**Sail winch servo, one turn, standard size**

**Who and why**
- Skippers of radio-controlled yachts need a winch that hauls and eases the sheets by radio and holds them against the wind. It must drop into the tray that their boats already have.

**Performance at 6 V**
- One full turn of travel. The usual drum is 25 mm in diameter.
- Stall torque 0.75 N m; no-load speed 281 degrees/s.
- The sheet pulls sideways at the shaft's end: 60 N at stall, 20 N for good (0.25 N m).
- Peak draw 6.6 W.
- The sheet returns to within 2 mm for the same stick position.
- With power off, a hand or the sheet may wind the drum past its travel. Nothing may break.

**Must fit**
- Tray opening 43 x 20.5 mm, tray 2 mm thick, at most 38 mm of depth below its top face.
- Screws on 49 x 10 mm, through standard rubbers: 4.4 mm holes with 2.5 mm slots open outward, in 2.5 mm flanges.
- Drum: 25-tooth spline, 5.9 mm across, with a 2.6 mm self-tapping screw.
- Receiver: JR plug, 4.8 to 6 V, pulses of 1 to 2 ms every 20 ms. At least 220 mm of lead outside the case.

**Limits**
- Mass up to 60 g with lead.
- Lives in the hull's dry well: damp, salty air, no standing water.

**Business**
- 20,000 a year.
- Works cost up to 9 euros, tooling apart.
- Made by a plastics moulder with a small electronics line. Its gear hobs go no finer than module 0.3. Assembly is by hand, without special alignment gear.

The designer's answer:

### What the sheet asks of the shaft

A 25 mm drum turns 60 N into 60 x 12.5 = 750 N mm, the stall torque. One turn hauls 79 mm. The pull also bends the shaft, and the last gear pushes on it too, so the output needs good bearings. The tray fixes the width: every wheel must turn inside a case that passes through 20.5 mm.

### Motor and ratio

281 degrees/s is 47 rpm. An inexpensive brushed motor, 16 x 19 mm, runs at 11,000 rpm, so the ratio must be about 234. It stalls at 5.2 mN m. With 0.3 V lost in lead and bridge, 4.9 remains, and 4.9 x 232.5 x 66% = 0.75 N m. The 66% allows about 10% loss in each of four meshes.

| Choice | Taken | Rejected, and why |
|---|---|---|
| Gear stages | Four: 10:50, 10:50, 9:31, 10:27 | Three on 10-tooth pinions: at most 58 teeth of module 0.3 fit the width, and 5.8³ = 195 is too little, even before the last mesh gets stronger teeth |
| Motor | Upright, under the gears | Lying down: needs a crown gear, whose depth of mesh must be set by hand |
| Output bearings | Two ball bearings | Plain bores: 234 N x 0.2 x 3 mm = 0.14 N m of friction, a fifth of the torque |
| Position sensor | Geared-down potentiometer | Direct drive: a 320 degree track can't read a whole turn |
| Case | Glass-filled plastic | Aluminium of equal walls: the case weighs about 1.8 times as much, which takes the servo past 60 g |

### Four meshes on two pins

All axes lie on the case's centre line. The first and third gears share the middle pin. The second returns to the motor's axis, where a hood on the deck bridges the motor pinion and carries the end pin. The second gear is hat-shaped and turns over this hood. Wheels that pass over each other are 0.4 mm apart, twice the 0.2 mm end play.

The last mesh carries 750 / 8.1 = 93 N, so its teeth are module 0.6 and 5.4 mm wide. A finer tooth has a thinner root. I estimate 88 to 94 MPa at the roots of the last two meshes at stall. Acetal yields at 65 and nylon weakens in damp, so these gears are PBT-GF30, which breaks at about 130. Cut brass would be stronger, but three machined gears work against the cost aim. The first gear's pinion sees an estimated 47 MPa, and acetal will do.

The middle pin is 1.5 mm thick and held at both ends. With the tooth forces taken as points, its lower socket carries about 53 N, and 53 x 8 mm / 0.33 mm³ gives some 1,300 MPa. That calls for hardened steel.

### Keeping the drum upright

The bearings are MR106, 6 x 10 x 2.5, centred 10.6 mm apart. The sheet's pull acts 6.35 mm above the upper one and loads it with 60 x 16.95 / 10.6 = 96 N, and the lower with 36 N. The last mesh presses with 93 / cos 25° = 102 N, mostly on the lower. The worst sums are 110 N above and 124 N below.

The upper bearing sits in the roof, in one piece with the flanges, so its load reaches the tray without crossing a seam. The lower fits inside the output gear and over a boss on the deck, which saves height. At the spline's foot, bending of 15 MPa and shear of 25 combine to about 45 MPa.

### Reading a whole turn

A 16-tooth pinion, keyed under the output gear, drives a 26-tooth wheel on the potentiometer. One turn sweeps 360 / 1.625 = 222 degrees of track. The potentiometer has no stops, so overwinding loads these teeth only with the wiper's drag. One carrier holds both axes. Mesh backlash and pivot play lose an estimated 1.4 degrees of the output. With a dead band of 3 degrees either way, stops reached from opposite sides can lie 7.4 degrees apart, or 1.6 mm of sheet.

### Three case parts, and how each piece is made

The deck has the motor below it and gears above, so the middle case is open at both ends and two covers close it. Stepped lips locate them, and four 2 x 35 screws from below bite in the top cover.

| Piece | Material | Process and what it asks |
|---|---|---|
| Three case parts | PBT-GF30 | Injection moulded; 0.5 degree draft on the main walls |
| Feedback carrier | PBT-GF30 | Moulded; pivot bore reamed |
| First gear | Acetal | Moulded, both tooth sets in one mould half so they run true; bore reamed |
| Second and third gears | PBT-GF30 | Moulded with the gate in the bore, which leaves thrust faces clean; reamed |
| Output gear | PBT-GF30 | Moulded; hub cored from below |
| Feedback pinion and wheel | Acetal | Moulded |
| Motor pinion | Brass C360 | Turned, reamed, hobbed at module 0.3, the shop's finest |
| Grommet | TPE | Moulded, side core for the wires |
| Label | PET | Die-cut |
| Board | FR4 | Etched, reflowed |

At 20,000 a year the moulds pay. Bought in are the motor, potentiometer, stainless bearings, hardened pins, screws and crimped plug.

### Wires

The motor's tabs are soldered straight into the board. Three sensor wires, nearly 40 mm long, fold under the potentiometer, so that motor and board can hang outside while they are soldered. The lead leaves through a grommet that the bottom cover squeezes by 0.4 mm. No wire crosses a moving joint.

### Hand assembly and service

1. Potentiometer, wheel and pinion go on the carrier, and this unit is screwed under the deck.
2. Motor, board and grommet go in from below. Two fingers of the case enter notches in the board and hold the angle while the motor's glue sets.
3. Pins, first gear, second gear, output gear with its lower bearing, third gear and upper bearing go on from above, in that order, because the second wheel covers the first and the third overlaps its neighbours.
4. After the top cover, neutral and travel are trimmed from below. The bottom cover and screws follow.

The output has no index, so no gear needs timing. For service, four screws free the covers and the gears lift out by hand, the third and the output gear together. The glued motor isn't meant to be replaced.

### Check against the brief

| Target | Verdict |
|---|---|
| One turn | To be tested with the board; gearing and track allow it, and the end points are trimmed |
| 0.75 N m stall | To be tested; calculated at 0.75 with no margin, and roughly 0.6 at 4.8 V |
| 281 degrees/s | To be tested; 11,000 / 232.5 gives 284 before drag, which may take only 1% and will likely take more |
| 60 N on the shaft | To be tested; tooth roots have about 1.4 to breaking, and the middle pin's bending may disturb the mesh: its deflection has to be worked out, and the pin made thicker if the teeth ride out |
| 20 N for good | To be tested; a smooth 0.36 A would cost 0.36² x 5.2 ohm = 0.7 W in the motor, but the analog board drives it in bursts, one to each pulse, and these cost up to 1.1² x 5.2 / 3 = 2.1 W. The motor's temperature, and creep and fatigue of the teeth at 94 / 3 = 31 MPa, have to be worked out |
| 6.6 W | To be tested; 6 V x 1.1 A gives 6.6, with no margin |
| Sheet within 2 mm | To be tested; up to 1.6 mm expected, and the control loop needs a bench test |
| Overwinding | To be tested, since it drives the whole gear train backwards. There is no stop to break, but more than 80 degrees past the travel the winch may come back 585 degrees off and the sheet must be wound afresh |
| Tray opening | Met: case 40.7 x 20.2 in 43 x 20.5; it goes in tilted, lead boot first |
| 38 mm depth | Met: 33.5 |
| Screws, rubbers, spline, drum screw, plug | Met: 4.4 holes on 49 x 10, slots and flanges 2.5; 25 teeth, 5.9 across; 2.1 pilot for the 2.6 screw; JR plug bought in |
| 4.8 to 6 V, pulses | To be tested with the board |
| 220 mm lead | Met: over 250 |
| 60 g | To be weighed; estimate 50 |
| Damp, salty air | To be tested; PBT and stainless bearings suit it, but the case isn't sealed and the pins rely on grease. The board must get a protective lacquer, which isn't in the model yet |
| 20,000 a year | Not shown; moulding suits it, but the hours of hand assembly and trimming have to be worked out |
| Assembly by hand | To be tried; seats and fingers place the motor and board, but the potentiometer is slid into mesh by feel |
| 9 euros | Not costed; moulded gears, a brushed motor and a single-track potentiometer serve it, but parts and labour must be priced before release |

Torque, speed and draw stay open together: more ratio costs speed, and a stronger motor costs watts. The motor or the gears must lose less to friction, or the buyer must say which figure may give way; there is no answer yet.

Protection against a lasting stall is missed. There is no fuse or stall cut-out, so a jammed sheet can overheat the motor and start a fire in the hull. Before release the board must get a limiter that cuts the motor back to 0.36 A when a stall lasts, which still holds 20 N; with the bridge off, the sheet would run out. The control is analog, so this takes a circuit and not a setting. Three things have to be worked out:

- how to sense the current without costing stall torque, which has no margin;
- a delay longer than a hard haul, since a full turn against 40 N takes about 4 s;
- chopping much faster than the 20 ms between pulses. At that pace the motor would get its full 1.1 A a third of the time, and 1.1² x 5.2 / 3 = 2.1 W of heat instead of 0.7.

The board in the model doesn't have this limiter yet.

design.py (build123d, millimetres) builds the pieces and their assembly, and ends with product, the parts list, where each made piece names the folder of its shop programs. Its other words: bodies: what moves as one, the first standing still; joins: how the copies of a body hold; joints: a tree, each at 0 in the pose drawn; couples: gears, screws, belts and cables; cables: drawn only; order: each copy with the way it comes from, and how far; show: about six seconds of the product at work; yearly: how many are made in a year; spec: the ratings, loads, sizes and flows of such a product; drives: what moves each axis; tools: tool points with their payload. Part 1 of 2:

FILE: design.py
"""Sail winch servo of standard size: one turn, two ball bearings, analog control."""
import math

from build123d import *


# ---------------------------------------------------------------- case
# The case parts, the carrier and the grommet share one datum: the middle of the case's underside.
CASE_L, CASE_W, CASE_H = 40.5, 20, 42
CORNER_R = 1.5
WALL, TOP_WALL, ROOF_T, FLOOR_T = 1.5, 1.1, 1.2, 1.3
DRAFT, RIB_DRAFT = 0.5, 1
INSIDE_R = 0.3  # where walls meet floors
LOWER_SEAM, UPPER_SEAM, SEAM_GAP = 7.8, 29.8, 0.1
SWELL = 0.1  # by its draft the middle case is so much wider a side at its foot, and narrower at its head
SKIRT, LIP_H, LIP_PLAY = 0.7, 0.8, 0.05  # stepped seams
FOOT_CHAMFER = 1.5
RECESS_H, RECESS_R = 1.8, 2.1  # corner recesses for the screw heads
HEAD_SEAT_Z, HEAD_SEAT_D, STEP_Z = 2.6, 4, 3.7  # the heads are sunk by half their height
SCREW_X, SCREW_Y = 17.8, 7.55
SCREW_D, SCREW_CLEAR, SCREW_WAIST, SCREW_PILOT = 2, 2.3, 2.1, 1.6
SCREW_HEAD_D, SCREW_HEAD_H, SCREW_POINT = 3.8, 1.65, 1.6
CASE_SCREW_L, CARRIER_SCREW_L = 35, 6
SCREW_BOSS_R, PILOT_TOP = 2, 38.2
LEAD_IN = 0.3  # chamfer at seats and bores
CORNERS = [(sx * SCREW_X, sy * SCREW_Y) for sx in (-1, 1) for sy in (-1, 1)]

# Mounting flanges: the standard servo pattern, 49 x 10
# The servo goes in boot first, tilted, and so wants a tray of up to 2 thick with an opening of 43 x 20.5
FLANGE_L, FLANGE_W, FLANGE_T, FLANGE_Z, FLANGE_R = 54.4, 19.2, 2.5, 33.5, 0.8
MOUNT_X, MOUNT_Y, MOUNT_D, MOUNT_SLOT = 49, 10, 4.4, 2.5
FLANGE_RIB_T, FLANGE_RIB_H, FLANGE_RIB_RAMP, FLANGE_RIB_BLEND = 1.1, 1.5, 2.2, 3

# Roof
ROOF_CHAMFER_W, ROOF_CHAMFER_H = 1.1, 1.3
EDGE_R, BOSS_EDGE_R = 0.25, 0.4  # soft edges of the roof's details and of the mounting holes
CEILING_Z = CASE_H - ROOF_T
DISC_D, DISC_H = 16.8, 0.4
BOSS_D, BOSS_TOP, CAP_D, CAP_TOP = 11.9, 43.8, 9.7, 44.2
BOSS_RIBS, BOSS_RIB_T, BOSS_RIB_R, BOSS_RIB_TOP = 8, 0.9, 7.9, 43.5
MARK_L, MARK_W, MARK_H, MARK_R = 5.5, 0.8, 0.7, 7.6  # index bar on the disc
PIP_D, PIP_H = 2.5, 0.6
FRAME_X, FRAME_L, FRAME_W, FRAME_H, FRAME_T, FRAME_R = -9.05, 11.6, 17, 0.5, 0.7, 0.8
PANEL_Z = CASE_H + 0.1
LABEL_T, LABEL_PLAY, LABEL_R = 0.3, 0.25, 0.5
SHAFT_HOLE_D = 6.3

# ---------------------------------------------------------------- gear train
# Four spur meshes, 232.5 : 1 in all, and a 1.625 : 1 mesh to the potentiometer.
# Each mesh: module, teeth of the pinion, teeth of the wheel, profile shift (plus on the pinion, minus on the wheel),
# pressure angle, backlash (taken off the wheel's teeth).
# At stall, notch included, the roots of the last two meshes see 88 to 94 MPa in PBT-GF30, which breaks at 130 wet or dry,
# and the first gear's pinion 47 MPa in acetal, which yields at 65. Steady work is a third of that.
MOTOR_MESH = (0.3, 10, 50, 0.4, 20, 0.06)  # no finer than the hobs go
SECOND_MESH = (0.3, 10, 50, 0.4, 20, 0.06)
THIRD_MESH = (0.45, 9, 31, 0.2, 25, 0.08)
OUTPUT_MESH = (0.6, 10, 27, 0.2, 25, 0.08)
FEEDBACK_MESH = (0.3, 16, 26, 0.2, 20, 0.02)  # with the pivot's play it loses 1.4 degrees of the output, inside the dead band


def centres(mesh):
    return mesh[0] * (mesh[1] + mesh[2]) / 2


def ratio(mesh):
    return mesh[2] / mesh[1]


OUTPUT_X = 9.75
MIDDLE_X = OUTPUT_X - centres(OUTPUT_MESH)
MOTOR_X = MIDDLE_X - centres(MOTOR_MESH)
POT_X = OUTPUT_X - centres(FEEDBACK_MESH)

DECK_Z, DECK_T = 25.1, 1.4
DECK_RIB_T, DECK_RIB_H = 1, 1
END_PLAY = 0.2  # of each gear along its axis
GEAR_GAP = 2 * END_PLAY  # between wheels that pass over each other
THRUST_H = 0.2  # running collar of the third gear, and as much extra length on the second's pinion

# The wheels, from the deck upward
FIRST_WHEEL_H, SECOND_WHEEL_H, OUTPUT_WHEEL_H, THIRD_WHEEL_H = 1.2, 2.4, 5.4, 3.6
FIRST_Z = DECK_Z + 0.3
SECOND_Z = FIRST_Z + FIRST_WHEEL_H + GEAR_GAP
THIRD_Z = SECOND_Z + SECOND_WHEEL_H + GEAR_GAP
FIRST_H, THIRD_PINION_H = THIRD_Z - FIRST_Z, OUTPUT_WHEEL_H + GEAR_GAP
THIRD_H = THIRD_PINION_H + THIRD_WHEEL_H
THIRD_RIM_D, THIRD_POCKET = 10, 1  # the roof's pin boss hangs into this pocket
THIRD_BORE_L = THIRD_H - THIRD_POCKET + THRUST_H
SECOND_H = THIRD_Z + THIRD_H + THRUST_H - SECOND_Z
HAT_D, HAT_H, HAT_WALL, HAT_ROOF = 9.6, THIRD_Z + OUTPUT_WHEEL_H - SECOND_Z, 0.9, 1.2
HOOD_D, HOOD_CEILING, HOOD_ROOF, HOOD_FACE = 7, 30.3, 2, 1.25  # bridges the motor pinion; the first gear drops past its face
HOOD_TOP = SECOND_Z + HAT_H - HAT_ROOF
FIRST_ROOM_R, OUTPUT_ROOM_R, LIP_GAP = 8.05, 8.85, 8  # kept free round the first gear and the output wheel

# Gear pins, ground to length within 0.05
PIN_D, MIDDLE_PIN_L, END_PIN_L, PIN_BORE = 1.5, 18, 10, 1.55  # the gears' bores are reamed
MIDDLE_PIN_Z, END_PIN_Z, PIN_BOSS_D, PIN_ROOM = 23.6, 31.3, 3.7, 0.2
PIN_PRESS = 0.01  # a light push into the deck; the blind sockets at both ends keep the pins
# Undersides of the roof's pin bosses; at stall the pins bear on their sockets with under 30 MPa
MIDDLE_SEAT_Z, END_SEAT_Z = THIRD_Z + THIRD_BORE_L + END_PLAY, SECOND_Z + SECOND_H + END_PLAY

# Ball bearings MR106
BEARING_BORE, BEARING_D, BEARING_W = 6, 10, 2.5
INNER_RING_D, OUTER_RING_BORE, RING_EDGE = 7.2, 7.3, 0.1  # balls and cage are one with the outer ring
HUB_D, RELIEF_D, RELIEF_H = 7, 8.8, 0.2  # each shoulder bears on one ring only
LOWER_BEARING_Z, UPPER_BEARING_Z = THIRD_Z, 40.4
# The rings that turn are a light push to a shoulder of the output gear, which takes 2 microns of their 5 to 10 of play.
# The rings that stand slide on, so the gear lifts out by hand. All four are shut in by the case.
BEARING_PRESS, BEARING_PLAY = 0.01, 0.05
SEAT_D, JOURNAL_D = BEARING_D - BEARING_PRESS, BEARING_BORE + BEARING_PRESS
COVER_SEAT_D, SPIGOT_D = BEARING_D + BEARING_PLAY, BEARING_BORE - BEARING_PLAY

# Output gear, with the standard 25-tooth servo spline
OUTPUT_TOP = 48
SPLINE_D, SPLINE_ROOT_D, SPLINE_TEETH, SPLINE_L, SPLINE_LAND, SPLINE_CHAMFER = 5.9, 5.4, 25, 3.8, 0.2, 0.2
DRUM_SCREW_PILOT, DRUM_SCREW_DEPTH = 2.1, 5  # for the drum's 2.6 screw, which ends above the bearing
OUTPUT_CORE_D, OUTPUT_CORE_TOP = 2, 41.8  # hub and journal are cored from below
OUTPUT_POCKET_D, OUTPUT_POCKET_H = 11.4, 0.7

# ---------------------------------------------------------------- position feedback
# One turn of the output sweeps 222 of the track's 320 degrees. The potentiometer has no end stops, so a sheet or a hand
# that winds the idle winch on past its travel loads the feedback teeth with nothing but the wiper's drag.
# The output has no index either, so the feedback gears may mesh at any tooth.
SPINDLE_D, SPINDLE_PLAY, SPINDLE_TOP = 3.5, 0.2, 35.4
KEY_D, KEY_L, SPINDLE_FLATS, KEY_PLAY = 3.3, 2.9, 2.3, 0.1
KEY_RIB_R, KEY_RIB_L, KEY_RIB_PITCH = 0.3, 2.2, 1.4  # crush ribs on the flats take up the key's play
STUB_D, PIVOT_BORE, PIVOT_PLAY = 3.4, 2, 0.05  # the pivot's bore is reamed
FEEDBACK_Z, FEEDBACK_H = 20.7, 2
FEEDBACK_HUB_D, FEEDBACK_HUB_H = 5.4, 0.8
PLASTIC_PRESS = 0.08  # interference of the wheel's D bore and of the key's ribs
CARRIER_Z, CARRIER_T, CARRIER_W = 16.7, 1.3, 9
FEEDBACK_TEETH_H = FEEDBACK_H + 2 * END_PLAY  # on the pinion, a little wider than the wheel
FEEDBACK_TEETH_Z = FEEDBACK_Z - CARRIER_Z - CARRIER_T - END_PLAY
POST_X, POST_Y, POST_D, POST_SPIGOT = 7.2, 6.1, 4, 0.5
POT_W, POT_H, POT_BUSH_D, POT_BUSH_L, POT_PITCH = 9, 5, 5, 3, 0.5
POT_PLAY = 0.1  # in the carrier: the potentiometer is slid into mesh before its nut is tightened
POT_NUT_AF, POT_NUT_H, POT_SHAFT_D, POT_FLAT = 7, 1.4, 3, 2.3
POT_PEG_D, POT_PEG_AT, POT_PEG_H = 1, (-2.9, 2.9), 1
POT_LUG_L, POT_LUG_W, POT_LUG_T, POT_LUG_PITCH, POT_LUG_DROP = 2, 1, 0.3, 2.5, 4

# ---------------------------------------------------------------- motor and board
MOTOR_D, MOTOR_L, MOTOR_CAP_L, MOTOR_Z = 16, 19, 1.5, 23.1
MOTOR_BOSS_D, MOTOR_BOSS_H, MOTOR_REAR_D, MOTOR_REAR_H = 5, 1.5, 4, 1.2
MOTOR_SHAFT_D, MOTOR_SHAFT_L = 1.5, 4.4
MOTOR_TAB_Y, MOTOR_TAB_W, MOTOR_TAB_T, MOTOR_TAB_L = 5.2, 1.2, 0.3, 1.8
MOTOR_PLAY = 0.1  # glue gap in the seat
CRADLE_T, CRADLE_Z, CRADLE_ANGLE = 1.1, 15, 50
PINION_H, PINION_BORE = 2.6, MOTOR_SHAFT_D - 0.02  # a press fit, still tight with the widest reamed bore on the thinnest shaft
PINION_Z = MOTOR_Z + MOTOR_SHAFT_L - PINION_H
BOARD_L, BOARD_W, BOARD_T, BOARD_NOTCH_R = 36.2, 16.2, 1, 3.7
BOARD_TOP = MOTOR_Z - MOTOR_L
BOARD_PLAY = 0.2  # the board hangs on the motor's tabs; ledges and ribs only catch it
LEDGE_X, LEDGE_T, LEDGE_Y = 9, 1.2, 7.5
# Two fingers of the middle case enter notches in the board's edges, and clock board and motor while the glue sets
FINGER_X, FINGER_Y, FINGER_T, FINGER_W, FINGER_PLAY, FINGER_SHOULDER = 11.5, 7.3, 0.9, 1, 0.05, 0.5
FINGER_NOTCH_W, FINGER_NOTCH_R = 2.4, 0.5
TAB_HOLE_D, REAR_HOLE_D = 1.5, 4.4
LEAD_PAD_X, LEAD_PAD_PITCH, LEAD_HOLE_D = 13.6, 2.2, 0.8
POT_PAD_X, POT_HOLE_D = 10.6, 0.7

# ---------------------------------------------------------------- lead, grommet and plug
WIRE_D, POT_WIRE_D, POT_WIRE_BEND = 1.2, 0.8, 2.7
NECK_W, NECK_H = 5.6, 2.8  # of the notch in the wall
NECK_SQUEEZE, WIRE_GRIP = 0.4, 0.15  # the bottom cover squeezes the grommet, and that grips the lead
GROMMET_Z = LOWER_SEAM + NECK_H / 2
COLLAR_W, COLLAR_H, COLLAR_T = 7.4, 4.8, 1
BOOT_W, BOOT_H, BOOT_L, BOOT_TAPER = 6.2, 3.8, 4.4, 4
WALL_OUT = CASE_L / 2 + SWELL
WALL_IN = WALL_OUT - WALL
# JR servo plug: three sockets at 2.54
PLUG_L, PLUG_W, PLUG_H, PLUG_PITCH, PLUG_CHAMFER = 14.5, 7.8, 2.6, 2.54, 0.5
PLUG_ROOM, PLUG_NOSE, PLUG_MOUTH = 1.7, 1, 1
WINDOW_AT, WINDOW_L, LATCH_L, LATCH_SLIT = 3.8, 2.6, 3, 0.3
CONTACT_W, CONTACT_BOX_L, CONTACT_L, CONTACT_PIN = 1.6, 5.4, 11, 0.64
PLUG_AT, PLUG_HEADING, PLUG_RISE = (62, 58.8, 0), 146, 9

BASE = (Align.CENTER, Align.CENTER, Align.MIN)
HANG = (Align.CENTER, Align.CENTER, Align.MAX)


# ================================================================ shared sketches
def up(z, x=0):
    return Plane(origin=(x, 0, z))


def down(z, x=0):
    return Plane(origin=(x, 0, z), x_dir=(1, 0, 0), z_dir=(0, 0, -1))


def drafted(sketch, height, angle=DRAFT, end_r=0):
    """A level sketch extruded the way it faces, narrowing by the mould's draft, and rounded by end_r at its far end."""
    prisms = []
    for face in sketch.faces():
        with BuildPart() as prism:
            extrude(face, height)
            draft([f for f in prism.faces() if abs(f.normal_at().Z) < 0.5], Plane(face), angle)
            if end_r:
                fillet(prism.faces().sort_by(Axis(face.center(), face.normal_at()))[-1].edges(), end_r)
        prisms.append(prism.part)
    return prisms


def outline(plane, inset):
    """The case seen from above, drawn in by inset all round."""
    with BuildSketch(plane) as sketch:
        RectangleRounded(CASE_L - 2 * inset, CASE_W - 2 * inset, max(CORNER_R - inset, 0.3))
    return sketch.sketch


def corner_pads(radius):
    """Four pads that run from the screws out past the corners."""
    with BuildSketch() as sketch:
        with Locations([(x + math.copysign(5 - radius, x), y + math.copysign(5 - radius, y)) for x, y in CORNERS]):
            RectangleRounded(10, 10, radius)
    return sketch.sketch


def room(plane, inset, boss_r=SCREW_BOSS_R):
    """The inside of a case part, between its walls and its four screw bosses."""
    with BuildSketch(plane) as sketch:
        Rectangle(CASE_L - 2 * inset, CASE_W - 2 * inset)
        add(corner_pads(boss_r), mode=Mode.SUBTRACT)
        on_wall = [v for v in sketch.vertices() if abs(v.X) > CASE_L / 2 - inset - 0.01 or abs(v.Y) > CASE_W / 2 - inset - 0.01]
        fillet(on_wall, 0.5)
    return sketch.sketch


def toothed(plane, module, teeth, shift, pressure_angle, thinning=0.0, turn=0.0):
    """Involute spur teeth, 2.25 modules deep, with fully rounded roots and the middle of one tooth at the angle turn."""
    alpha, pitch_r, step = math.radians(pressure_angle), module * teeth / 2, 2 * math.pi / teeth
    base_r, tip_r, root_r = pitch_r * math.cos(alpha), pitch_r + module * (1 + shift), pitch_r - module * (1.25 - shift)

    def roll(r):
        return math.acos(min(base_r / r, 1))

    def half_angle(r):
        pitch_half = (math.pi / 2 + 2 * shift * math.tan(alpha) - thinning / module) / teeth
        return pitch_half + math.tan(alpha) - alpha - math.tan(roll(r)) + roll(r)

    def bottom(r):
        """How far down an arc reaches that touches both flanks of a gap at r."""
        gap = step / 2 - half_angle(r)
        return r * (math.cos(roll(r)) - math.sin(gap)) / math.cos(gap + roll(r))

    def at(r, angle):
        return r * math.cos(angle), r * math.sin(angle)

    foot_r = min((root_r + module * k / 200 for k in range(1, 150)), key=lambda r: abs(bottom(r) - root_r))
    radii, foot = [foot_r + (tip_r - foot_r) * f for f in (0, 0.1, 0.2, 0.4, 0.7, 1)], half_angle(foot_r)
    with BuildLine() as tooth:
        for side in (-1, 1):
            Spline([at(r, side * half_angle(r)) for r in radii])
        ThreePointArc([at(tip_r, side * half_angle(tip_r)) for side in (-1, 0, 1)])
        ThreePointArc(at(foot_r, foot), at(root_r, step / 2), at(foot_r, step - foot))
    with BuildSketch(plane) as sketch:
        make_face([edge.rotate(Axis.Z, turn + k * 360 / teeth) for k in range(teeth) for edge in tooth.edges()])
    return sketch.sketch


def pinion(z, mesh):
    return toothed(up(z), mesh[0], mesh[1], mesh[3], mesh[4])


def wheel(z, mesh):
    """A wheel of an even count is turned half a pitch, so that a gap faces its pinion's tooth."""
    return toothed(up(z), mesh[0], mesh[2], -mesh[3], mesh[4], mesh[5], 0 if mesh[2] % 2 else 180 / mesh[2])


def flatted(z, diameter, across):
    with BuildSketch(up(z)) as sketch:
        Circle(diameter / 2)
        Rectangle(diameter + 1, across, mode=Mode.INTERSECT)
    return sketch.sketch


def d_shaped(z, diameter, left):
    with BuildSketch(up(z)) as sketch:
        Circle(diameter / 2)
        with Locations((0, left - diameter / 2)):
            Rectangle(diameter, diameter, align=(Align.CENTER, Align.MIN), mode=Mode.SUBTRACT)
    return sketch.sketch


def rings(part, z, radius):
    """The whole circles of that radius at that height."""
    circles = [e for e in part.edges().filter_by(GeomType.CIRCLE) if e.is_closed]
    return [e for e in circles if abs(e.center().Z - z) < 0.01 and abs(e.radius - radius) < 0.01]


# ================================================================ case
def make_bottom_cover():
    lip_top = LOWER_SEAM + LIP_H
    with BuildPart() as cover:
        add(drafted(outline(down(LOWER_SEAM), -SWELL), LOWER_SEAM))
        chamfer(cover.faces().sort_by(Axis.Z)[0].edges(), FOOT_CHAMFER)
        extrude(outline(up(LOWER_SEAM), SKIRT + LIP_PLAY - SWELL), LIP_H)  # lip
        add(drafted(corner_pads(RECESS_R), RECESS_H, RIB_DRAFT), mode=Mode.SUBTRACT)
        # Hollow, stepped over the corner recesses
        add(drafted(room(down(lip_top), WALL - SWELL), lip_top - STEP_Z), mode=Mode.SUBTRACT)
        add(drafted(room(down(STEP_Z), WALL + 0.1, RECESS_R + FLOOR_T), STEP_Z - FLOOR_T, 5, INSIDE_R), mode=Mode.SUBTRACT)
        # Ledges under the board
        with BuildSketch(up(FLOOR_T)):
            with GridLocations(2 * LEDGE_X, 2 * LEDGE_Y + WALL, 2, 2):
                Rectangle(LEDGE_T, WALL)
        extrude(amount=BOARD_TOP - BOARD_T - BOARD_PLAY - FLOOR_T, taper=RIB_DRAFT)
        # The lip stops at the grommet, and likewise at the other end: the cover fits either way round
        with Locations([(end * WALL_IN, 0, LOWER_SEAM) for end in (-1, 1)]):
            Box(2 * WALL, COLLAR_W + 0.4, LIP_H, align=BASE, mode=Mode.SUBTRACT)
        with Locations([(x, y, lip_top) for x, y in CORNERS]):
            Hole(SCREW_CLEAR / 2)
        with Locations([(x, y, RECESS_H) for x, y in CORNERS]):
            Cylinder(HEAD_SEAT_D / 2, HEAD_SEAT_Z - RECESS_H, align=BASE, mode=Mode.SUBTRACT)
    return cover.part


def grommet_notch():
    """The notch in the middle case's end wall, run out to both sides."""
    with BuildSketch(up(LOWER_SEAM, WALL_OUT)) as sketch:
        Rectangle(6, NECK_W)
    return sketch.sketch


def make_middle_case():
    foot, lip_top, under = LOWER_SEAM + SEAM_GAP, UPPER_SEAM + LIP_H, DECK_Z - DECK_T
    rebate_top, pin_r = LOWER_SEAM + LIP_H, (PIN_D - PIN_PRESS) / 2
    with BuildPart() as case:
        add(drafted(outline(up(foot), -SWELL), UPPER_SEAM - foot))
        # Lip, rebate, gear well and motor room
        extrude(outline(up(UPPER_SEAM), SKIRT + LIP_PLAY), LIP_H)
        extrude(outline(up(foot), SKIRT - SWELL), rebate_top - foot, mode=Mode.SUBTRACT)
        add(drafted(room(down(lip_top), WALL + SWELL), lip_top - DECK_Z, end_r=INSIDE_R), mode=Mode.SUBTRACT)
        add(drafted(room(up(rebate_top), WALL - SWELL), under - rebate_top, end_r=INSIDE_R), mode=Mode.SUBTRACT)
        extrude(grommet_notch(), NECK_H, mode=Mode.SUBTRACT)
        # Motor cradle, tied to both side walls
        cradle_r = MOTOR_D / 2 + MOTOR_PLAY
        tie = Vector(cradle_r + CRADLE_T / 2, 0).rotate(Axis.Z, CRADLE_ANGLE)
        with BuildSketch(down(under, MOTOR_X), mode=Mode.PRIVATE) as cradle:
            Circle(cradle_r + CRADLE_T)
            with Locations((tie.X - CRADLE_T / 2, 0)):
                Rectangle(MOTOR_D, CASE_W, align=(Align.MIN, Align.CENTER), mode=Mode.INTERSECT)
                Rectangle(CRADLE_T + 0.2, CASE_W - WALL, align=(Align.MIN, Align.CENTER))
            Circle(cradle_r, mode=Mode.SUBTRACT)
        add(drafted(cradle.sketch, under - CRADLE_Z))
        # Motor seat: a ring, four ribs and the middle pin's boss
        with BuildSketch(down(under, MOTOR_X)):
            Circle(HOOD_D / 2 + 0.2)
            Rectangle(DECK_RIB_T, CASE_W - WALL)
            Rectangle(2 * (MIDDLE_X - MOTOR_X), DECK_RIB_T)
            with Locations((MIDDLE_X - MOTOR_X, 0)):
                Circle(PIN_BOSS_D / 2)
        extrude(amount=under - MOTOR_Z)
        # Ribs that end in a shoulder over the board and a finger in its notch
        rib_y, finger_end = FINGER_Y - FINGER_SHOULDER, BOARD_TOP - BOARD_T - LEAD_IN
        with BuildSketch(down(under, FINGER_X), mode=Mode.PRIVATE) as ribs:
            with GridLocations(0, 2 * (rib_y + 1), 1, 2):
                Rectangle(FINGER_W + 0.4, 2.4)
        add(drafted(ribs.sketch, under - rebate_top))
        with BuildSketch(down(rebate_top, FINGER_X), mode=Mode.PRIVATE) as toes:
            with GridLocations(0, rib_y + FINGER_Y + FINGER_T + 0.1, 1, 2):
                Rectangle(FINGER_W + 0.1, FINGER_SHOULDER + FINGER_T + 0.1)
        add(drafted(toes.sketch, rebate_top - BOARD_TOP - BOARD_PLAY))
        with Locations([(FINGER_X, side * (FINGER_Y + FINGER_T / 2), finger_end) for side in (-1, 1)]):
            Box(FINGER_W, FINGER_T, BOARD_TOP + BOARD_PLAY - finger_end, align=BASE)
        chamfer([e for e in case.edges().group_by(Axis.Z)[0] if abs(e.center().Y) < FINGER_Y + 0.01], LEAD_IN)
        # Hood over the motor pinion, open toward the first gear
        with BuildSketch(up(DECK_Z, MOTOR_X), mode=Mode.PRIVATE) as hood:
            Circle(HOOD_D / 2)
            with Locations((HOOD_FACE - 0.1, 0)):
                Rectangle(HOOD_D, HOOD_D, align=(Align.MIN, Align.CENTER), mode=Mode.SUBTRACT)
        add(drafted(hood.sketch, HOOD_CEILING + HOOD_ROOF - DECK_Z, RIB_DRAFT))
        with BuildSketch(up(HOOD_CEILING, MOTOR_X)):
            Circle(PIN_BOSS_D / 2)
            with Locations((HOOD_FACE, 0)):
                Rectangle(HOOD_D, HOOD_D, align=(Align.MIN, Align.CENTER), mode=Mode.SUBTRACT)
        extrude(amount=HOOD_TOP - HOOD_CEILING)
        with Locations((MOTOR_X, 0, MOTOR_Z)):
            Cylinder((MOTOR_BOSS_D + MOTOR_PLAY) / 2, under - MOTOR_Z, align=BASE, mode=Mode.SUBTRACT)
        with BuildSketch(up(under, MOTOR_X)):
            Circle((MOTOR_BOSS_D + MOTOR_PLAY) / 2)
        extrude(amount=HOOD_CEILING - under, taper=RIB_DRAFT, mode=Mode.SUBTRACT)
        # Wall and lip give way to the output wheel
        with Locations((OUTPUT_X, 0, THIRD_Z - GEAR_GAP)):
            Cylinder(OUTPUT_ROOM_R, lip_top - THIRD_Z + GEAR_GAP, align=BASE, mode=Mode.SUBTRACT)
        with Locations((OUTPUT_X, 0, UPPER_SEAM)):
            Box(LIP_GAP, CASE_W, LIP_H, align=BASE, mode=Mode.SUBTRACT)
        # Output boss with its ribs and the lower bearing's seat
        with BuildSketch(up(DECK_Z, OUTPUT_X), mode=Mode.PRIVATE) as boss:
            Circle(HUB_D / 2)
            with Locations((MIDDLE_X - OUTPUT_X, 0)):
                Circle(FIRST_ROOM_R - 0.1, mode=Mode.SUBTRACT)
        add(drafted(boss.sketch, LOWER_BEARING_Z - DECK_Z, RIB_DRAFT))
        with Locations((OUTPUT_X, 0, DECK_Z)):
            Box(DECK_RIB_T, CASE_W - 2 * WALL, DECK_RIB_H, align=BASE)
            Box(CASE_L / 2 - WALL - OUTPUT_X, DECK_RIB_T, DECK_RIB_H, align=(Align.MIN, Align.CENTER, Align.MIN))
        boss_top = LOWER_BEARING_Z + BEARING_W - END_PLAY
        with Locations((OUTPUT_X, 0, LOWER_BEARING_Z)):
            Cylinder(SPIGOT_D / 2, boss_top - LOWER_BEARING_Z, align=BASE)
        chamfer(rings(case, boss_top, SPIGOT_D / 2), LEAD_IN)
        with Locations((OUTPUT_X, 0, boss_top)):
            Hole((SPINDLE_D + SPINDLE_PLAY) / 2)
        # Pin sockets
        with Locations((MIDDLE_X, 0, DECK_Z)):
            Cylinder(PIN_BOSS_D / 2, FIRST_Z - DECK_Z, align=BASE)
        for x, pin_foot, mouth in ((MIDDLE_X, MIDDLE_PIN_Z, FIRST_Z), (MOTOR_X, END_PIN_Z, HOOD_TOP)):
            with Locations((x, 0, pin_foot)):
                Cylinder(pin_r, mouth - pin_foot, align=BASE, mode=Mode.SUBTRACT)
        # Seats of the carrier's posts, and the screw holes
        with Locations([(POST_X, side * POST_Y, under) for side in (-1, 1)]):
            Cylinder(POST_D / 2 + LIP_PLAY, POST_SPIGOT, align=BASE, mode=Mode.SUBTRACT)
            Cylinder(SCREW_CLEAR / 2, DECK_T, align=BASE, mode=Mode.SUBTRACT)
        with Locations([(x, y, (rebate_top + lip_top) / 2) for x, y in CORNERS]):
            Cone(SCREW_WAIST / 2, SCREW_CLEAR / 2, (lip_top - rebate_top) / 2, align=BASE, mode=Mode.SUBTRACT)
            Cone(SCREW_CLEAR / 2, SCREW_WAIST / 2, (lip_top - rebate_top) / 2, align=HANG, mode=Mode.SUBTRACT)
        chamfer(rings(case, MOTOR_Z, (MOTOR_BOSS_D + MOTOR_PLAY) / 2) + rings(case, under, (SPINDLE_D + SPINDLE_PLAY) / 2), LEAD_IN)
        chamfer(rings(case, FIRST_Z, pin_r) + rings(case, HOOD_TOP, pin_r), LEAD_IN / 2)
    return case.part


def make_top_cover():
    foot, rebate_top, flange_top = UPPER_SEAM + SEAM_GAP, UPPER_SEAM + LIP_H, FLANGE_Z + FLANGE_T
    disc_top, seat_top = CASE_H + DISC_H, UPPER_BEARING_Z + BEARING_W + END_PLAY
    with BuildPart() as cover:
        # Shell, drafted both ways from the underside of the flanges
        add(drafted(outline(up(FLANGE_Z), 0), CASE_H - FLANGE_Z))
        roof = cover.faces().sort_by(Axis.Z)[-1]
        chamfer(roof.edges(), ROOF_CHAMFER_W, ROOF_CHAMFER_H, reference=roof)
        add(drafted(outline(down(FLANGE_Z), 0), FLANGE_Z - foot))
        # Flanges, each with three ramped ribs and two slotted holes
        with BuildSketch(Plane.XZ) as side_view:
            tip, rib_top = FLANGE_L / 2, flange_top + FLANGE_RIB_H
            Polygon((-tip, FLANGE_Z), (tip, FLANGE_Z), (tip, flange_top), (tip - FLANGE_RIB_RAMP, rib_top),
                    (FLANGE_RIB_RAMP - tip, rib_top), (-tip, flange_top), align=None)
            fillet(side_view.vertices().group_by(Axis.Y)[-1], FLANGE_RIB_BLEND)
        ramped = extrude(amount=FLANGE_W, both=True, mode=Mode.PRIVATE)
        with BuildPart(mode=Mode.PRIVATE) as flanges:
            with BuildSketch(up(FLANGE_Z)):
                RectangleRounded(FLANGE_L, FLANGE_W, FLANGE_R)
            extrude(amount=FLANGE_T + FLANGE_RIB_H, taper=DRAFT)
            add(ramped, mode=Mode.INTERSECT)
            with Locations([(0, side * (FLANGE_W - FLANGE_RIB_T) / 4, flange_top) for side in (-1, 1)]):
                Box(FLANGE_L, (FLANGE_W - 3 * FLANGE_RIB_T) / 2, FLANGE_RIB_H, align=BASE, mode=Mode.SUBTRACT)
            with BuildSketch(up(FLANGE_Z)):
                with GridLocations(MOUNT_X, MOUNT_Y, 2, 2):
                    Circle(MOUNT_D / 2)
                with GridLocations(FLANGE_L, MOUNT_Y, 2, 2):
                    Rectangle(FLANGE_L - MOUNT_X, MOUNT_SLOT)
            extrude(amount=FLANGE_T, mode=Mode.SUBTRACT)
            with Locations((0, 0, flange_top)):
                with GridLocations(MOUNT_X, MOUNT_Y, 2, 2):
                    Cone(MOUNT_D / 2 - EDGE_R, MOUNT_D / 2 + EDGE_R, 2 * EDGE_R, align=HANG, mode=Mode.SUBTRACT)
        add(flanges.part)
        # Bearing boss on its disc, with eight ribs and an index bar
        with Locations((OUTPUT_X, 0, CASE_H)):
            Cylinder(DISC_D / 2, DISC_H, align=BASE)
            Cylinder(BOSS_D / 2, BOSS_TOP - CASE_H, align=BASE)
            Cylinder(CAP_D / 2, CAP_TOP - CASE_H, align=BASE)
        fillet(rings(cover, BOSS_TOP, BOSS_D / 2), BOSS_EDGE_R)
        fillet(rings(cover, CAP_TOP, CAP_D / 2) + rings(cover, disc_top, DISC_D / 2), EDGE_R)
        with BuildSketch(Plane.XZ):
            Polygon((CAP_D / 2, disc_top), (BOSS_RIB_R, disc_top), (BOSS_D / 2 - 0.1, BOSS_RIB_TOP), (CAP_D / 2, BOSS_RIB_TOP), align=None)
        rib = extrude(amount=BOSS_RIB_T / 2, both=True, mode=Mode.PRIVATE)
        with Locations((OUTPUT_X, 0)):
            with PolarLocations(0, BOSS_RIBS, start_angle=180 / BOSS_RIBS):
                add(rib)
        with Locations((OUTPUT_X + MARK_R + MARK_W / 2, 0, CASE_H)):
            Box(MARK_W, MARK_L, MARK_H, align=BASE)
        # Pip over the middle pin, and the label's frame
        with Locations((MIDDLE_X, 0, CASE_H)):
            Cylinder(PIP_D / 2, PIP_H, align=BASE)
        fillet(rings(cover, CASE_H + PIP_H, PIP_D / 2), EDGE_R)
        with BuildSketch(up(CASE_H, FRAME_X)):
            RectangleRounded(FRAME_L, FRAME_W, FRAME_R)
        extrude(amount=FRAME_H)
        fillet(cover.edges(Select.LAST).group_by(Axis.Z)[-1], EDGE_R)
        with BuildSketch(up(PANEL_Z, FRAME_X)):
            RectangleRounded(FRAME_L - 2 * FRAME_T, FRAME_W - 2 * FRAME_T, 0.3)
        extrude(amount=FRAME_H, mode=Mode.SUBTRACT)
        # Rebate and gear room
        extrude(outline(up(foot), SKIRT), rebate_top - foot, mode=Mode.SUBTRACT)
        add(drafted(room(up(rebate_top), TOP_WALL), CEILING_Z - rebate_top, end_r=INSIDE_R), mode=Mode.SUBTRACT)
        # Pin bosses and bearing seat
        for x, seat, pin_top in ((MIDDLE_X, MIDDLE_SEAT_Z, MIDDLE_PIN_Z + MIDDLE_PIN_L), (MOTOR_X, END_SEAT_Z, END_PIN_Z + END_PIN_L)):
            with Locations((x, 0, seat)):
                Cylinder(PIN_BOSS_D / 2, CEILING_Z - seat, align=BASE)
                Cylinder(PIN_BORE / 2, pin_top + PIN_ROOM - seat, align=BASE, mode=Mode.SUBTRACT)
            chamfer(rings(cover, seat, PIN_BORE / 2), LEAD_IN)
        with Locations((OUTPUT_X, 0, UPPER_BEARING_Z)):
            Cylinder(BOSS_D / 2 + 0.3, CEILING_Z - UPPER_BEARING_Z, align=BASE)
            Cylinder(COVER_SEAT_D / 2, seat_top - UPPER_BEARING_Z, align=BASE, mode=Mode.SUBTRACT)
        with Locations((OUTPUT_X, 0, seat_top)):
            Cylinder(RELIEF_D / 2, RELIEF_H, align=BASE, mode=Mode.SUBTRACT)
            Cylinder(SHAFT_HOLE_D / 2, CAP_TOP - seat_top, align=BASE, mode=Mode.SUBTRACT)
        # Pilot holes of the case screws, cored on to the roof against sink
        with Locations([(x, y, rebate_top) for x, y in CORNERS]):
            Cylinder(SCREW_PILOT / 2, PILOT_TOP - rebate_top, align=BASE, mode=Mode.SUBTRACT)
        with Locations([(x, y, PILOT_TOP) for x, y in CORNERS]):
            Cone(SCREW_PILOT / 2, SCREW_PILOT / 2 - 0.1, CEILING_Z - PILOT_TOP, align=BASE, mode=Mode.SUBTRACT)
        chamfer(rings(cover, UPPER_BEARING_Z, COVER_SEAT_D / 2) + rings(cover, rebate_top, SCREW_PILOT / 2), LEAD_IN)
    return cover.part


def make_label():
    with BuildPart() as label:
        with BuildSketch():
            RectangleRounded(FRAME_L - 2 * (FRAME_T + LABEL_PLAY), FRAME_W - 2 * (FRAME_T + LABEL_PLAY), LABEL_R)
        extrude(amount=LABEL_T)
    return label.part


def wire_slot(x):
    with BuildSketch(Plane.YZ.offset(x)) as sketch:
        with Locations((0, GROMMET_Z)):
            SlotOverall(3 * WIRE_D, WIRE_D - WIRE_GRIP)
    return sketch.sketch


def make_grommet():
    start = WALL_IN - COLLAR_T
    with BuildPart() as grommet:
        # A neck in the wall's notch between two collars
        with Locations(((WALL_IN + WALL_OUT) / 2, 0, GROMMET_Z)):
            Box(WALL, NECK_W, NECK_H + NECK_SQUEEZE)
        with BuildSketch(Plane.YZ.offset(start), Plane.YZ.offset(WALL_OUT)):
            with Locations((0, GROMMET_Z)):
                RectangleRounded(COLLAR_W, COLLAR_H, 0.6)
        extrude(amount=COLLAR_T)
        # Tapered boot
        with BuildSketch(Plane.YZ.offset(WALL_OUT + COLLAR_T)):
            with Locations((0, GROMMET_Z)):
                RectangleRounded(BOOT_W, BOOT_H, 1)
        extrude(amount=BOOT_L, taper=BOOT_TAPER)
        extrude(wire_slot(start), 2 * COLLAR_T + WALL + BOOT_L, mode=Mode.SUBTRACT)
    return grommet.part


# ================================================================ gears
def make_motor_pinion():
    with BuildPart() as gear:
        extrude(pinion(0, MOTOR_MESH), PINION_H)
        Hole(PINION_BORE / 2)
    return gear.part


def make_first_gear():
    with BuildPart() as gear:
        extrude(wheel(0, MOTOR_MESH), FIRST_WHEEL_H)
        extrude(pinion(FIRST_WHEEL_H, SECOND_MESH), FIRST_H - FIRST_WHEEL_H)
        Hole(PIN_BORE / 2)
        chamfer(rings(gear, 0, PIN_BORE / 2), LEAD_IN)
    return gear.part


def make_second_gear():
    with BuildPart() as gear:
        extrude(wheel(0, SECOND_MESH), SECOND_WHEEL_H)
        with BuildSketch(up(SECOND_WHEEL_H)):
            Circle(HAT_D / 2)
        extrude(amount=HAT_H - SECOND_WHEEL_H, taper=RIB_DRAFT)
        extrude(pinion(HAT_H, THIRD_MESH), SECOND_H - HAT_H)
        with BuildSketch(mode=Mode.PRIVATE) as hollow:
            Circle(HAT_D / 2 - HAT_WALL)
        add(drafted(hollow.sketch, HAT_H - HAT_ROOF, RIB_DRAFT, INSIDE_R), mode=Mode.SUBTRACT)
        Hole(PIN_BORE / 2)
        chamfer(rings(gear, HAT_H - HAT_ROOF, PIN_BORE / 2), LEAD_IN)
    return gear.part


def make_third_gear():
    web = THIRD_H - THIRD_POCKET
    with BuildPart() as gear:
        extrude(pinion(0, OUTPUT_MESH), THIRD_PINION_H)
        extrude(wheel(THIRD_PINION_H, THIRD_MESH), THIRD_WHEEL_H)
        with Locations((0, 0, web)):
            Cylinder(THIRD_RIM_D / 2, THIRD_POCKET, align=BASE, mode=Mode.SUBTRACT)
            Cylinder(PIN_BOSS_D / 2, THRUST_H, align=BASE)
        fillet(rings(gear, web, THIRD_RIM_D / 2), INSIDE_R)
        Hole(PIN_BORE / 2)
        chamfer(rings(gear, 0, PIN_BORE / 2), LEAD_IN)
    return gear.part


def make_output_gear():
    top, shoulder = OUTPUT_TOP - LOWER_BEARING_Z, UPPER_BEARING_Z - LOWER_BEARING_Z
    web, spline_foot, socket_z = OUTPUT_WHEEL_H - OUTPUT_POCKET_H, top - SPLINE_L, BEARING_W + RELIEF_H
    with BuildPart() as gear:
        # Wheel, hub and upper journal
        extrude(wheel(0, OUTPUT_MESH), OUTPUT_WHEEL_H)
        with Locations((0, 0, OUTPUT_WHEEL_H)):
            Cylinder(OUTPUT_POCKET_D / 2, OUTPUT_POCKET_H, align=HANG, mode=Mode.SUBTRACT)
        with BuildSketch(up(web)):
            Circle(HUB_D / 2)
        extrude(amount=shoulder - web, taper=RIB_DRAFT)
        fillet(rings(gear, web, OUTPUT_POCKET_D / 2) + rings(gear, web, HUB_D / 2), INSIDE_R)
        with Locations((0, 0, shoulder)):
            Cylinder(JOURNAL_D / 2, BEARING_W, align=BASE)
        with Locations((0, 0, shoulder + BEARING_W)):
            Cone(JOURNAL_D / 2, SPLINE_D / 2, spline_foot - shoulder - BEARING_W, align=BASE)
        # Spline
        land = math.degrees(SPLINE_LAND / SPLINE_D)
        step = 360 / SPLINE_TEETH
        tooth = ((SPLINE_D, -land), (SPLINE_D, land), (SPLINE_ROOT_D, step / 2 - land / 2), (SPLINE_ROOT_D, step / 2 + land / 2))
        with BuildSketch(up(spline_foot)):
            Polygon([Vector(d / 2, 0).rotate(Axis.Z, k * step + a) for k in range(SPLINE_TEETH) for d, a in tooth], align=None)
        extrude(amount=SPLINE_L)
        with BuildSketch(Plane.XZ):
            inner, outer = SPLINE_D / 2 - SPLINE_CHAMFER, SPLINE_D / 2 + SPLINE_CHAMFER
            Polygon((inner, top), (outer, top - 2 * SPLINE_CHAMFER), (outer, top), align=None)
        revolve(axis=Axis.Z, mode=Mode.SUBTRACT)
        with Locations((0, 0, top)):
            Hole(DRUM_SCREW_PILOT / 2, DRUM_SCREW_DEPTH)
        # Seat of the lower bearing and keyed socket
        Cylinder(SEAT_D / 2, BEARING_W, align=BASE, mode=Mode.SUBTRACT)
        Cylinder(RELIEF_D / 2, socket_z, align=BASE, mode=Mode.SUBTRACT)
        socket = flatted(0, KEY_D + KEY_PLAY, SPINDLE_FLATS + KEY_PLAY)
        extrude(socket, SPINDLE_TOP + END_PLAY - LOWER_BEARING_Z, mode=Mode.SUBTRACT)
        Cylinder(OUTPUT_CORE_D / 2, OUTPUT_CORE_TOP - LOWER_BEARING_Z, align=BASE, mode=Mode.SUBTRACT)
        with BuildSketch(up(socket_z)):
            Circle((KEY_D + KEY_PLAY) / 2 + LEAD_IN)
        extrude(amount=3 * LEAD_IN, taper=45, mode=Mode.SUBTRACT)  # leads the key in
        chamfer(rings(gear, 0, SEAT_D / 2) + rings(gear, top, DRUM_SCREW_PILOT / 2), LEAD_IN)
    return gear.part


# ================================================================ position feedback
def make_feedback_pinion():
    """Its origin is the shoulder that stands on the carrier."""
    teeth_z, teeth_h, top = FEEDBACK_TEETH_Z, FEEDBACK_TEETH_H, SPINDLE_TOP - CARRIER_Z - CARRIER_T
    with BuildPart() as gear:
        Cylinder((PIVOT_BORE - PIVOT_PLAY) / 2, CARRIER_T, align=HANG)
        Cylinder(STUB_D / 2, teeth_z, align=BASE)
        extrude(pinion(teeth_z, FEEDBACK_MESH), teeth_h)
        with Locations((0, 0, teeth_z + teeth_h)):
            Cone(SPINDLE_D / 2, KEY_D / 2, top - KEY_L - teeth_z - teeth_h, align=BASE)
        extrude(flatted(top - KEY_L, KEY_D, SPINDLE_FLATS), KEY_L)
        chamfer(gear.faces().sort_by(Axis.Z)[-1].edges() + gear.faces().sort_by(Axis.Z)[0].edges(), LEAD_IN)
        with Locations((0, 0, top - KEY_L)):
            with GridLocations(KEY_RIB_PITCH, SPINDLE_FLATS + KEY_PLAY + PLASTIC_PRESS - 2 * KEY_RIB_R, 2, 2):
                Cylinder(KEY_RIB_R, KEY_RIB_L, align=BASE)
                with Locations((0, 0, KEY_RIB_L)):
                    Cone(KEY_RIB_R, KEY_RIB_R / 2, LEAD_IN, align=BASE)
    return gear.part


def make_feedback_wheel():
    with BuildPart() as gear:
        extrude(wheel(0, FEEDBACK_MESH), FEEDBACK_H)
        Cylinder(FEEDBACK_HUB_D / 2, FEEDBACK_HUB_H, align=HANG)
        bore = d_shaped(-FEEDBACK_HUB_H, POT_SHAFT_D - PLASTIC_PRESS, POT_FLAT - PLASTIC_PRESS)
        extrude(bore, FEEDBACK_HUB_H + FEEDBACK_H, mode=Mode.SUBTRACT)
        chamfer(gear.faces().sort_by(Axis.Z)[0].inner_wires()[0].edges(), LEAD_IN / 2)
    return gear.part


def make_feedback_carrier():
    plate_top, post_top = CARRIER_Z + CARRIER_T, DECK_Z - DECK_T + POST_SPIGOT
    with BuildPart() as carrier:
        with BuildSketch(up(CARRIER_Z)):
            with Locations((POT_X - POT_W / 2, 0)):
                RectangleRounded(OUTPUT_X + PIVOT_BORE + 0.5 - POT_X + POT_W / 2, CARRIER_W, 1, align=(Align.MIN, Align.CENTER))
            with Locations((POST_X, 0)):
                SlotCenterToCenter(2 * POST_Y - 0.1, POST_D + 0.5, rotation=90)
        extrude(amount=CARRIER_T)
        with Locations([(POST_X, side * POST_Y, plate_top) for side in (-1, 1)]):
            Cone(POST_D / 2 + 0.1, POST_D / 2, post_top - plate_top, align=BASE)
        with Locations([(POST_X, side * POST_Y, post_top) for side in (-1, 1)]):
            Hole(SCREW_PILOT / 2, CARRIER_SCREW_L + 0.5)
        for x, y, d in ((POT_X, 0, POT_BUSH_D + POT_PLAY), (OUTPUT_X, 0, PIVOT_BORE),
                        (POT_X + POT_PEG_AT[0], POT_PEG_AT[1], POT_PEG_D + POT_PLAY)):
            with Locations((x, y, plate_top)):
                Hole(d / 2)
        chamfer(rings(carrier, post_top, SCREW_PILOT / 2) + rings(carrier, post_top, POST_D / 2), LEAD_IN / 2)
    return carrier.part


# ================================================================ board
def board_holes():
    """Holes by purpose: (x, y, diameter). The board lies parts down, so its y runs against the servo's."""
    return {"motor": [(MOTOR_X, side * MOTOR_TAB_Y, TAB_HOLE_D) for side in (-1, 1)],
            "lead": [(LEAD_PAD_X, k * LEAD_PAD_PITCH, LEAD_HOLE_D) for k in (-1, 0, 1)],
            "pot": [(POT_PAD_X, k * POT_LUG_PITCH, POT_HOLE_D) for k in (-1, 0, 1)],
            "motor bearing": [(MOTOR_X, 0, REAR_HOLE_D)]}


def make_circuit_board():
    with BuildPart() as board:
        with BuildSketch():
            Rectangle(BOARD_L, BOARD_W)
            add(corner_pads(BOARD_NOTCH_R), mode=Mode.SUBTRACT)
            with Locations([(FINGER_X, side * (FINGER_Y - FINGER_PLAY + FINGER_NOTCH_W / 2)) for side in (-1, 1)]):
                RectangleRounded(FINGER_NOTCH_W, FINGER_NOTCH_W, FINGER_NOTCH_R, mode=Mode.SUBTRACT)
            for x, y, d in sum(board_holes().values(), []):
                with Locations((x, y)):
                    Circle(d / 2, mode=Mode.SUBTRACT)
        extrude(amount=BOARD_T)
    return board.part


# ================================================================ bought parts
def make_motor_can():
    """Its front face lies on z = 0."""
    with BuildPart() as motor:
        Cylinder(MOTOR_D / 2, MOTOR_L - MOTOR_CAP_L, align=HANG)
        fillet(rings(motor, 0, MOTOR_D / 2), 0.7)
        Cylinder(MOTOR_D / 2 - 0.5, MOTOR_L, align=HANG)  # end cap
        Cylinder(MOTOR_BOSS_D / 2, MOTOR_BOSS_H, align=BASE)
        chamfer(rings(motor, MOTOR_BOSS_H, MOTOR_BOSS_D / 2), LEAD_IN)
        with Locations((0, 0, -MOTOR_L)):
            Cylinder(MOTOR_REAR_D / 2, MOTOR_REAR_H, align=HANG)
            with GridLocations(0, 2 * MOTOR_TAB_Y, 1, 2):
                Box(MOTOR_TAB_W, MOTOR_TAB_T, MOTOR_TAB_L, align=HANG)
        with Locations((0, 0, MOTOR_BOSS_H)):
            Hole(MOTOR_SHAFT_D / 2 + 0.02, MOTOR_BOSS_H + MOTOR_L)
    return motor.part


def make_motor_shaft():
    with BuildPart() as shaft:
        with Locations((0, 0, -MOTOR_L)):
            Cylinder(MOTOR_SHAFT_D / 2, MOTOR_L + MOTOR_SHAFT_L, align=BASE)
        chamfer(shaft.edges().group_by(Axis.Z)[-1], 0.15)
    return shaft.part


def make_pot_body():
    """Its mounting face lies on z = 0."""
    with BuildPart() as pot:
        Box(POT_W, POT_W, POT_H, align=HANG)
        fillet(pot.edges().filter_by(Axis.Z), 0.8)
        Cylinder(POT_BUSH_D / 2, POT_BUSH_L, align=BASE)
        with Locations(POT_PEG_AT):
            Cylinder(POT_PEG_D / 2, POT_PEG_H, align=BASE)
        with Locations([((POT_W + POT_LUG_L) / 2, k * POT_LUG_PITCH, -POT_LUG_DROP) for k in (-1, 0, 1)]):
            Box(POT_LUG_L, POT_LUG_W, POT_LUG_T)
        with Locations((0, 0, POT_BUSH_L)):
            Hole(POT_SHAFT_D / 2 + 0.02, POT_BUSH_L + POT_H / 2)
    return pot.part


def make_pot_shaft():
    shoulder = FEEDBACK_Z - FEEDBACK_HUB_H - CARRIER_Z
    with BuildPart() as shaft:
        with Locations((0, 0, -POT_H / 2)):
            Cylinder(POT_SHAFT_D / 2, POT_H / 2 + shoulder + FEEDBACK_HUB_H + FEEDBACK_H, align=BASE)
        chamfer(shaft.edges().group_by(Axis.Z)[-1], 0.2)
        with Locations((0, POT_FLAT - POT_SHAFT_D / 2, shoulder)):
            Box(POT_SHAFT_D, POT_SHAFT_D, POT_H, align=(Align.CENTER, Align.MIN, Align.MIN), mode=Mode.SUBTRACT)
    return shaft.part


def make_pot_nut():
    with BuildPart() as nut:
        with BuildSketch():
            RegularPolygon(POT_NUT_AF / 2, 6, major_radius=False, rotation=30)
            Circle(POT_BUSH_D / 2, mode=Mode.SUBTRACT)
        extrude(amount=POT_NUT_H)
    return nut.part


def make_ring(bore, outside):
    with BuildPart() as ring:
        Cylinder(outside / 2, BEARING_W, align=BASE)
        Hole(bore / 2)
        chamfer(ring.edges().filter_by(GeomType.CIRCLE), RING_EDGE)
    return ring.part


def make_gear_pin(length):
    with BuildPart() as pin:
        Cylinder(PIN_D / 2, length, align=BASE)
        chamfer(pin.edges().filter_by(GeomType.CIRCLE), PIN_D / 10)
    return pin.part


def make_screw(length):
    with BuildPart() as screw:
        Cylinder(SCREW_HEAD_D / 2, SCREW_HEAD_H, align=BASE)
        fillet(rings(screw, SCREW_HEAD_H, SCREW_HEAD_D / 2), 0.8)
        Cylinder(SCREW_D / 2, length - SCREW_POINT, align=HANG)
        with Locations((0, 0, SCREW_POINT - length)):
            Cone(0.2, SCREW_D / 2, SCREW_POINT, align=HANG)
        with BuildSketch(down(SCREW_HEAD_H)):  # cross recess
            Rectangle(SCREW_D, 0.5)
            Rectangle(0.5, SCREW_D)
        extrude(amount=1, mode=Mode.SUBTRACT)
    return screw.part


def make_plug_housing():
    """The wires enter at x = 0, and the latch windows face up."""
    window_x = PLUG_L - WINDOW_AT - WINDOW_L / 2
    with BuildPart() as plug:
        Box(PLUG_L, PLUG_W, PLUG_H, align=(Align.MIN, Align.CENTER, Align.MIN))
        chamfer(plug.edges().filter_by(Axis.X).group_by(Axis.Z)[0], PLUG_CHAMFER)  # keys it
        with Locations([(0, k * PLUG_PITCH, PLUG_H / 2) for k in (-1, 0, 1)]):
            Box(PLUG_L - PLUG_NOSE, PLUG_ROOM, PLUG_ROOM, align=(Align.MIN, Align.CENTER, Align.CENTER), mode=Mode.SUBTRACT)
            Box(PLUG_L, PLUG_MOUTH, PLUG_MOUTH, align=(Align.MIN, Align.CENTER, Align.CENTER), mode=Mode.SUBTRACT)
        with BuildSketch(up(PLUG_H / 2, window_x)):
            with GridLocations(0, PLUG_PITCH, 1, 3):
                Rectangle(WINDOW_L, PLUG_ROOM)
                with Locations([(-(WINDOW_L + LATCH_L) / 2, side * (PLUG_ROOM - LATCH_SLIT) / 2) for side in (-1, 1)]):
                    Rectangle(LATCH_L, LATCH_SLIT)
        extrude(amount=PLUG_H, mode=Mode.SUBTRACT)
    return plug.part

def make_plug_contact():
    """A box for the receiver's pin, which ends at x = 0, and a crimp behind it."""
    with BuildPart() as contact:
        Box(CONTACT_BOX_L, CONTACT_W, PLUG_ROOM, align=(Align.MAX, Align.CENTER, Align.CENTER))
        Cylinder(CONTACT_W / 2 - 0.1, CONTACT_L, rotation=(0, 90, 0), align=HANG)
        Box(CONTACT_BOX_L, CONTACT_PIN, CONTACT_PIN, align=(Align.MAX, Align.CENTER, Align.CENTER), mode=Mode.SUBTRACT)
    return contact.part


# ================================================================ wiring
PLUG = Pos(PLUG_AT) * Rot(0, 0, PLUG_HEADING) * Rot(0, -PLUG_RISE, 0)
BOOT_END = WALL_OUT + COLLAR_T + BOOT_L
# The coiled lead, 270 long: x, y, z of its middle wire, and the ribbon's roll (0: flat, brown on the left)
LEAD = [(BOOT_END, 0, GROMMET_Z, 0), (30.2, 0.6, 9.8, -10), (33.5, 3, 12.5, -50), (33, 7, 15.5, -90), (27.5, 11.5, 16.5, -130),
        (22, 16, 13.5, -175), (22, 19, 7.5, -260), (29, 17, 2, -335), (38, 14.5, 1, -360), (44, 17.5, 2.5, -350),
        (47.5, 23.5, 4.5, -320), (52, 29.5, 5, -275), (56.5, 35, 4.5, -235), (59.5, 41.5, 3, -200), (60, 48, 2, -180),
        (56.5, 53.5, 1, -180), (48, 55.5, 0.7, -180), (36, 53, 0.7, -180), (19, 46, 0.7, -180), (6, 36, 0.7, -180),
        (9, 25, 0.7, -180), (24, 23, 0.7, -180), (40, 24.5, 0.7, -180), (51, 28.5, 0.7, -180), (58.5, 36, 0.7, -180),
        (63.5, 44, 0.7, -180), (66, 51.5, 0.8, -180)]


def lead_wire(k):
    """The way of one wire from the board to the plug: k is 1 for brown, 0 for red and -1 for yellow."""
    def on_plug(x, y):
        return (PLUG * Pos(x, y, PLUG_H / 2)).position

    into_plug = on_plug(1, 0) - on_plug(0, 0)
    middle = [Vector(p[:3]) for p in LEAD] + [on_plug(0, 0)]
    legs = [(b - a).normalized() for a, b in zip(middle, middle[1:])]
    ways = [Vector(1, 0, 0)] + [(a + b).normalized() for a, b in zip(legs, legs[1:])]
    points = [(Vector(LEAD_PAD_X, k * LEAD_PAD_PITCH, BOARD_TOP), Vector(0, 0, 1)),
              (Vector(WALL_IN - COLLAR_T, k * WIRE_D, GROMMET_Z), Vector(1, 0, 0))]
    for at, way, (*_, roll) in zip(middle, ways, LEAD):
        side = Vector(0, 0, 1).cross(way).normalized().rotate(Axis((0, 0, 0), way), roll)
        points.append((at + side * (k * WIRE_D), way))
    points += [(on_plug(x, -k * PLUG_PITCH), into_plug) for x in (0, PLUG_L - PLUG_NOSE - CONTACT_L)]
    return [["case", [round(v, 2) for v in p], [round(v, 2) for v in way]] for p, way in points]


def pot_wire(k):
    """From a lug to the board, 40 long, so that motor and board come out to be soldered. It folds under the pot, away from the gears."""
    lug_x, lug_z, r = POT_X + POT_W / 2 + POT_LUG_L, CARRIER_Z - POT_LUG_DROP, POT_WIRE_BEND
    out_x, back_x, low_z, aside = lug_x + POT_WIRE_D, POT_X, BOARD_TOP + 1.5 * POT_WIRE_D, POT_LUG_PITCH / 2
    # x, y, z, and the way in x and z; it steps aside where it crosses itself
    points = [(lug_x, 0, lug_z, 1, 0), (out_x, 0, lug_z, 1, 0), (out_x + r, aside / 2, lug_z - r, 0, -1),
              (out_x, aside, lug_z - 2 * r, -1, 0), (back_x, aside, low_z, -1, 0), (back_x - r, aside / 2, low_z + r, 0, 1),
              (back_x, 0, low_z + 2 * r, 1, 0), (POT_PAD_X - r, 0, low_z + 2 * r, 1, 0), (POT_PAD_X, 0, low_z + r, 0, -1),
              (POT_PAD_X, 0, BOARD_TOP, 0, -1)]
    return [["case", [round(v, 2) for v in (x, y + k * POT_LUG_PITCH, z)], [dx, 0, dz]] for x, y, z, dx, dz in points]


if __name__ == "__main__":
    inner_ring, outer_ring = make_ring(BEARING_BORE, INNER_RING_D), make_ring(OUTER_RING_BORE, BEARING_D)
    case_screw, carrier_screw, contact = make_screw(CASE_SCREW_L), make_screw(CARRIER_SCREW_L), make_plug_contact()
    assembly = Compound(children=[
        Location() * make_bottom_cover(),  # Bottom cover-1
        Location() * make_middle_case(),  # Middle case-1
        Location() * make_top_cover(),  # Top cover-1
        Pos(FRAME_X, 0, PANEL_Z) * make_label(),  # Label-1
        *[Pos(x, y, HEAD_SEAT_Z) * Rot(180, 0, 0) * case_screw for x, y in CORNERS],  # Case screw
        Pos(MOTOR_X, 0, MOTOR_Z) * make_motor_can(),  # Motor can-1
        Pos(MOTOR_X, 0, MOTOR_Z) * make_motor_shaft(),  # Motor shaft-1
        Pos(MOTOR_X, 0, PINION_Z) * make_motor_pinion(),  # Motor pinion-1
        Pos(MIDDLE_X, 0, MIDDLE_PIN_Z) * make_gear_pin(MIDDLE_PIN_L),  # Middle pin-1
        Pos(MOTOR_X, 0, END_PIN_Z) * make_gear_pin(END_PIN_L),  # End pin-1
        Pos(MIDDLE_X, 0, FIRST_Z) * make_first_gear(),  # First gear-1
        Pos(MOTOR_X, 0, SECOND_Z) * make_second_gear(),  # Second gear-1
        Pos(MIDDLE_X, 0, THIRD_Z) * make_third_gear(),  # Third gear-1
        Pos(OUTPUT_X, 0, LOWER_BEARING_Z) * make_output_gear(),  # Output gear-1
        *[Pos(OUTPUT_X, 0, z) * inner_ring for z in (LOWER_BEARING_Z, UPPER_BEARING_Z)],  # Bearing inner ring
        *[Pos(OUTPUT_X, 0, z) * outer_ring for z in (LOWER_BEARING_Z, UPPER_BEARING_Z)],  # Bearing outer ring
        Location() * make_feedback_carrier(),  # Feedback carrier-1
        *[Pos(POST_X, side * POST_Y, DECK_Z) * carrier_screw for side in (-1, 1)],  # Carrier screw
        Pos(OUTPUT_X, 0, CARRIER_Z + CARRIER_T) * make_feedback_pinion(),  # Feedback pinion-1
        Pos(POT_X, 0, FEEDBACK_Z) * make_feedback_wheel(),  # Feedback wheel-1
        Pos(POT_X, 0, CARRIER_Z) * make_pot_body(),  # Potentiometer body-1
        Pos(POT_X, 0, CARRIER_Z) * make_pot_shaft(),  # Potentiometer shaft-1
        Pos(POT_X, 0, CARRIER_Z + CARRIER_T) * make_pot_nut(),  # Potentiometer nut-1
        Pos(0, 0, BOARD_TOP) * Rot(180, 0, 0) * make_circuit_board(),  # Circuit board-1
        Location() * make_grommet(),  # Grommet-1
        PLUG * make_plug_housing(),  # Plug housing-1
        *[PLUG * Pos(PLUG_L - PLUG_NOSE, k * PLUG_PITCH, PLUG_H / 2) * contact for k in (-1, 0, 1)],  # Plug contact
    ])

CASE_PLASTIC = {"material": "PBT-GF30", "finish": "#1c1d1c plastic"}
GEAR_PLASTIC = {"material": "acetal (POM)", "finish": "white plastic"}
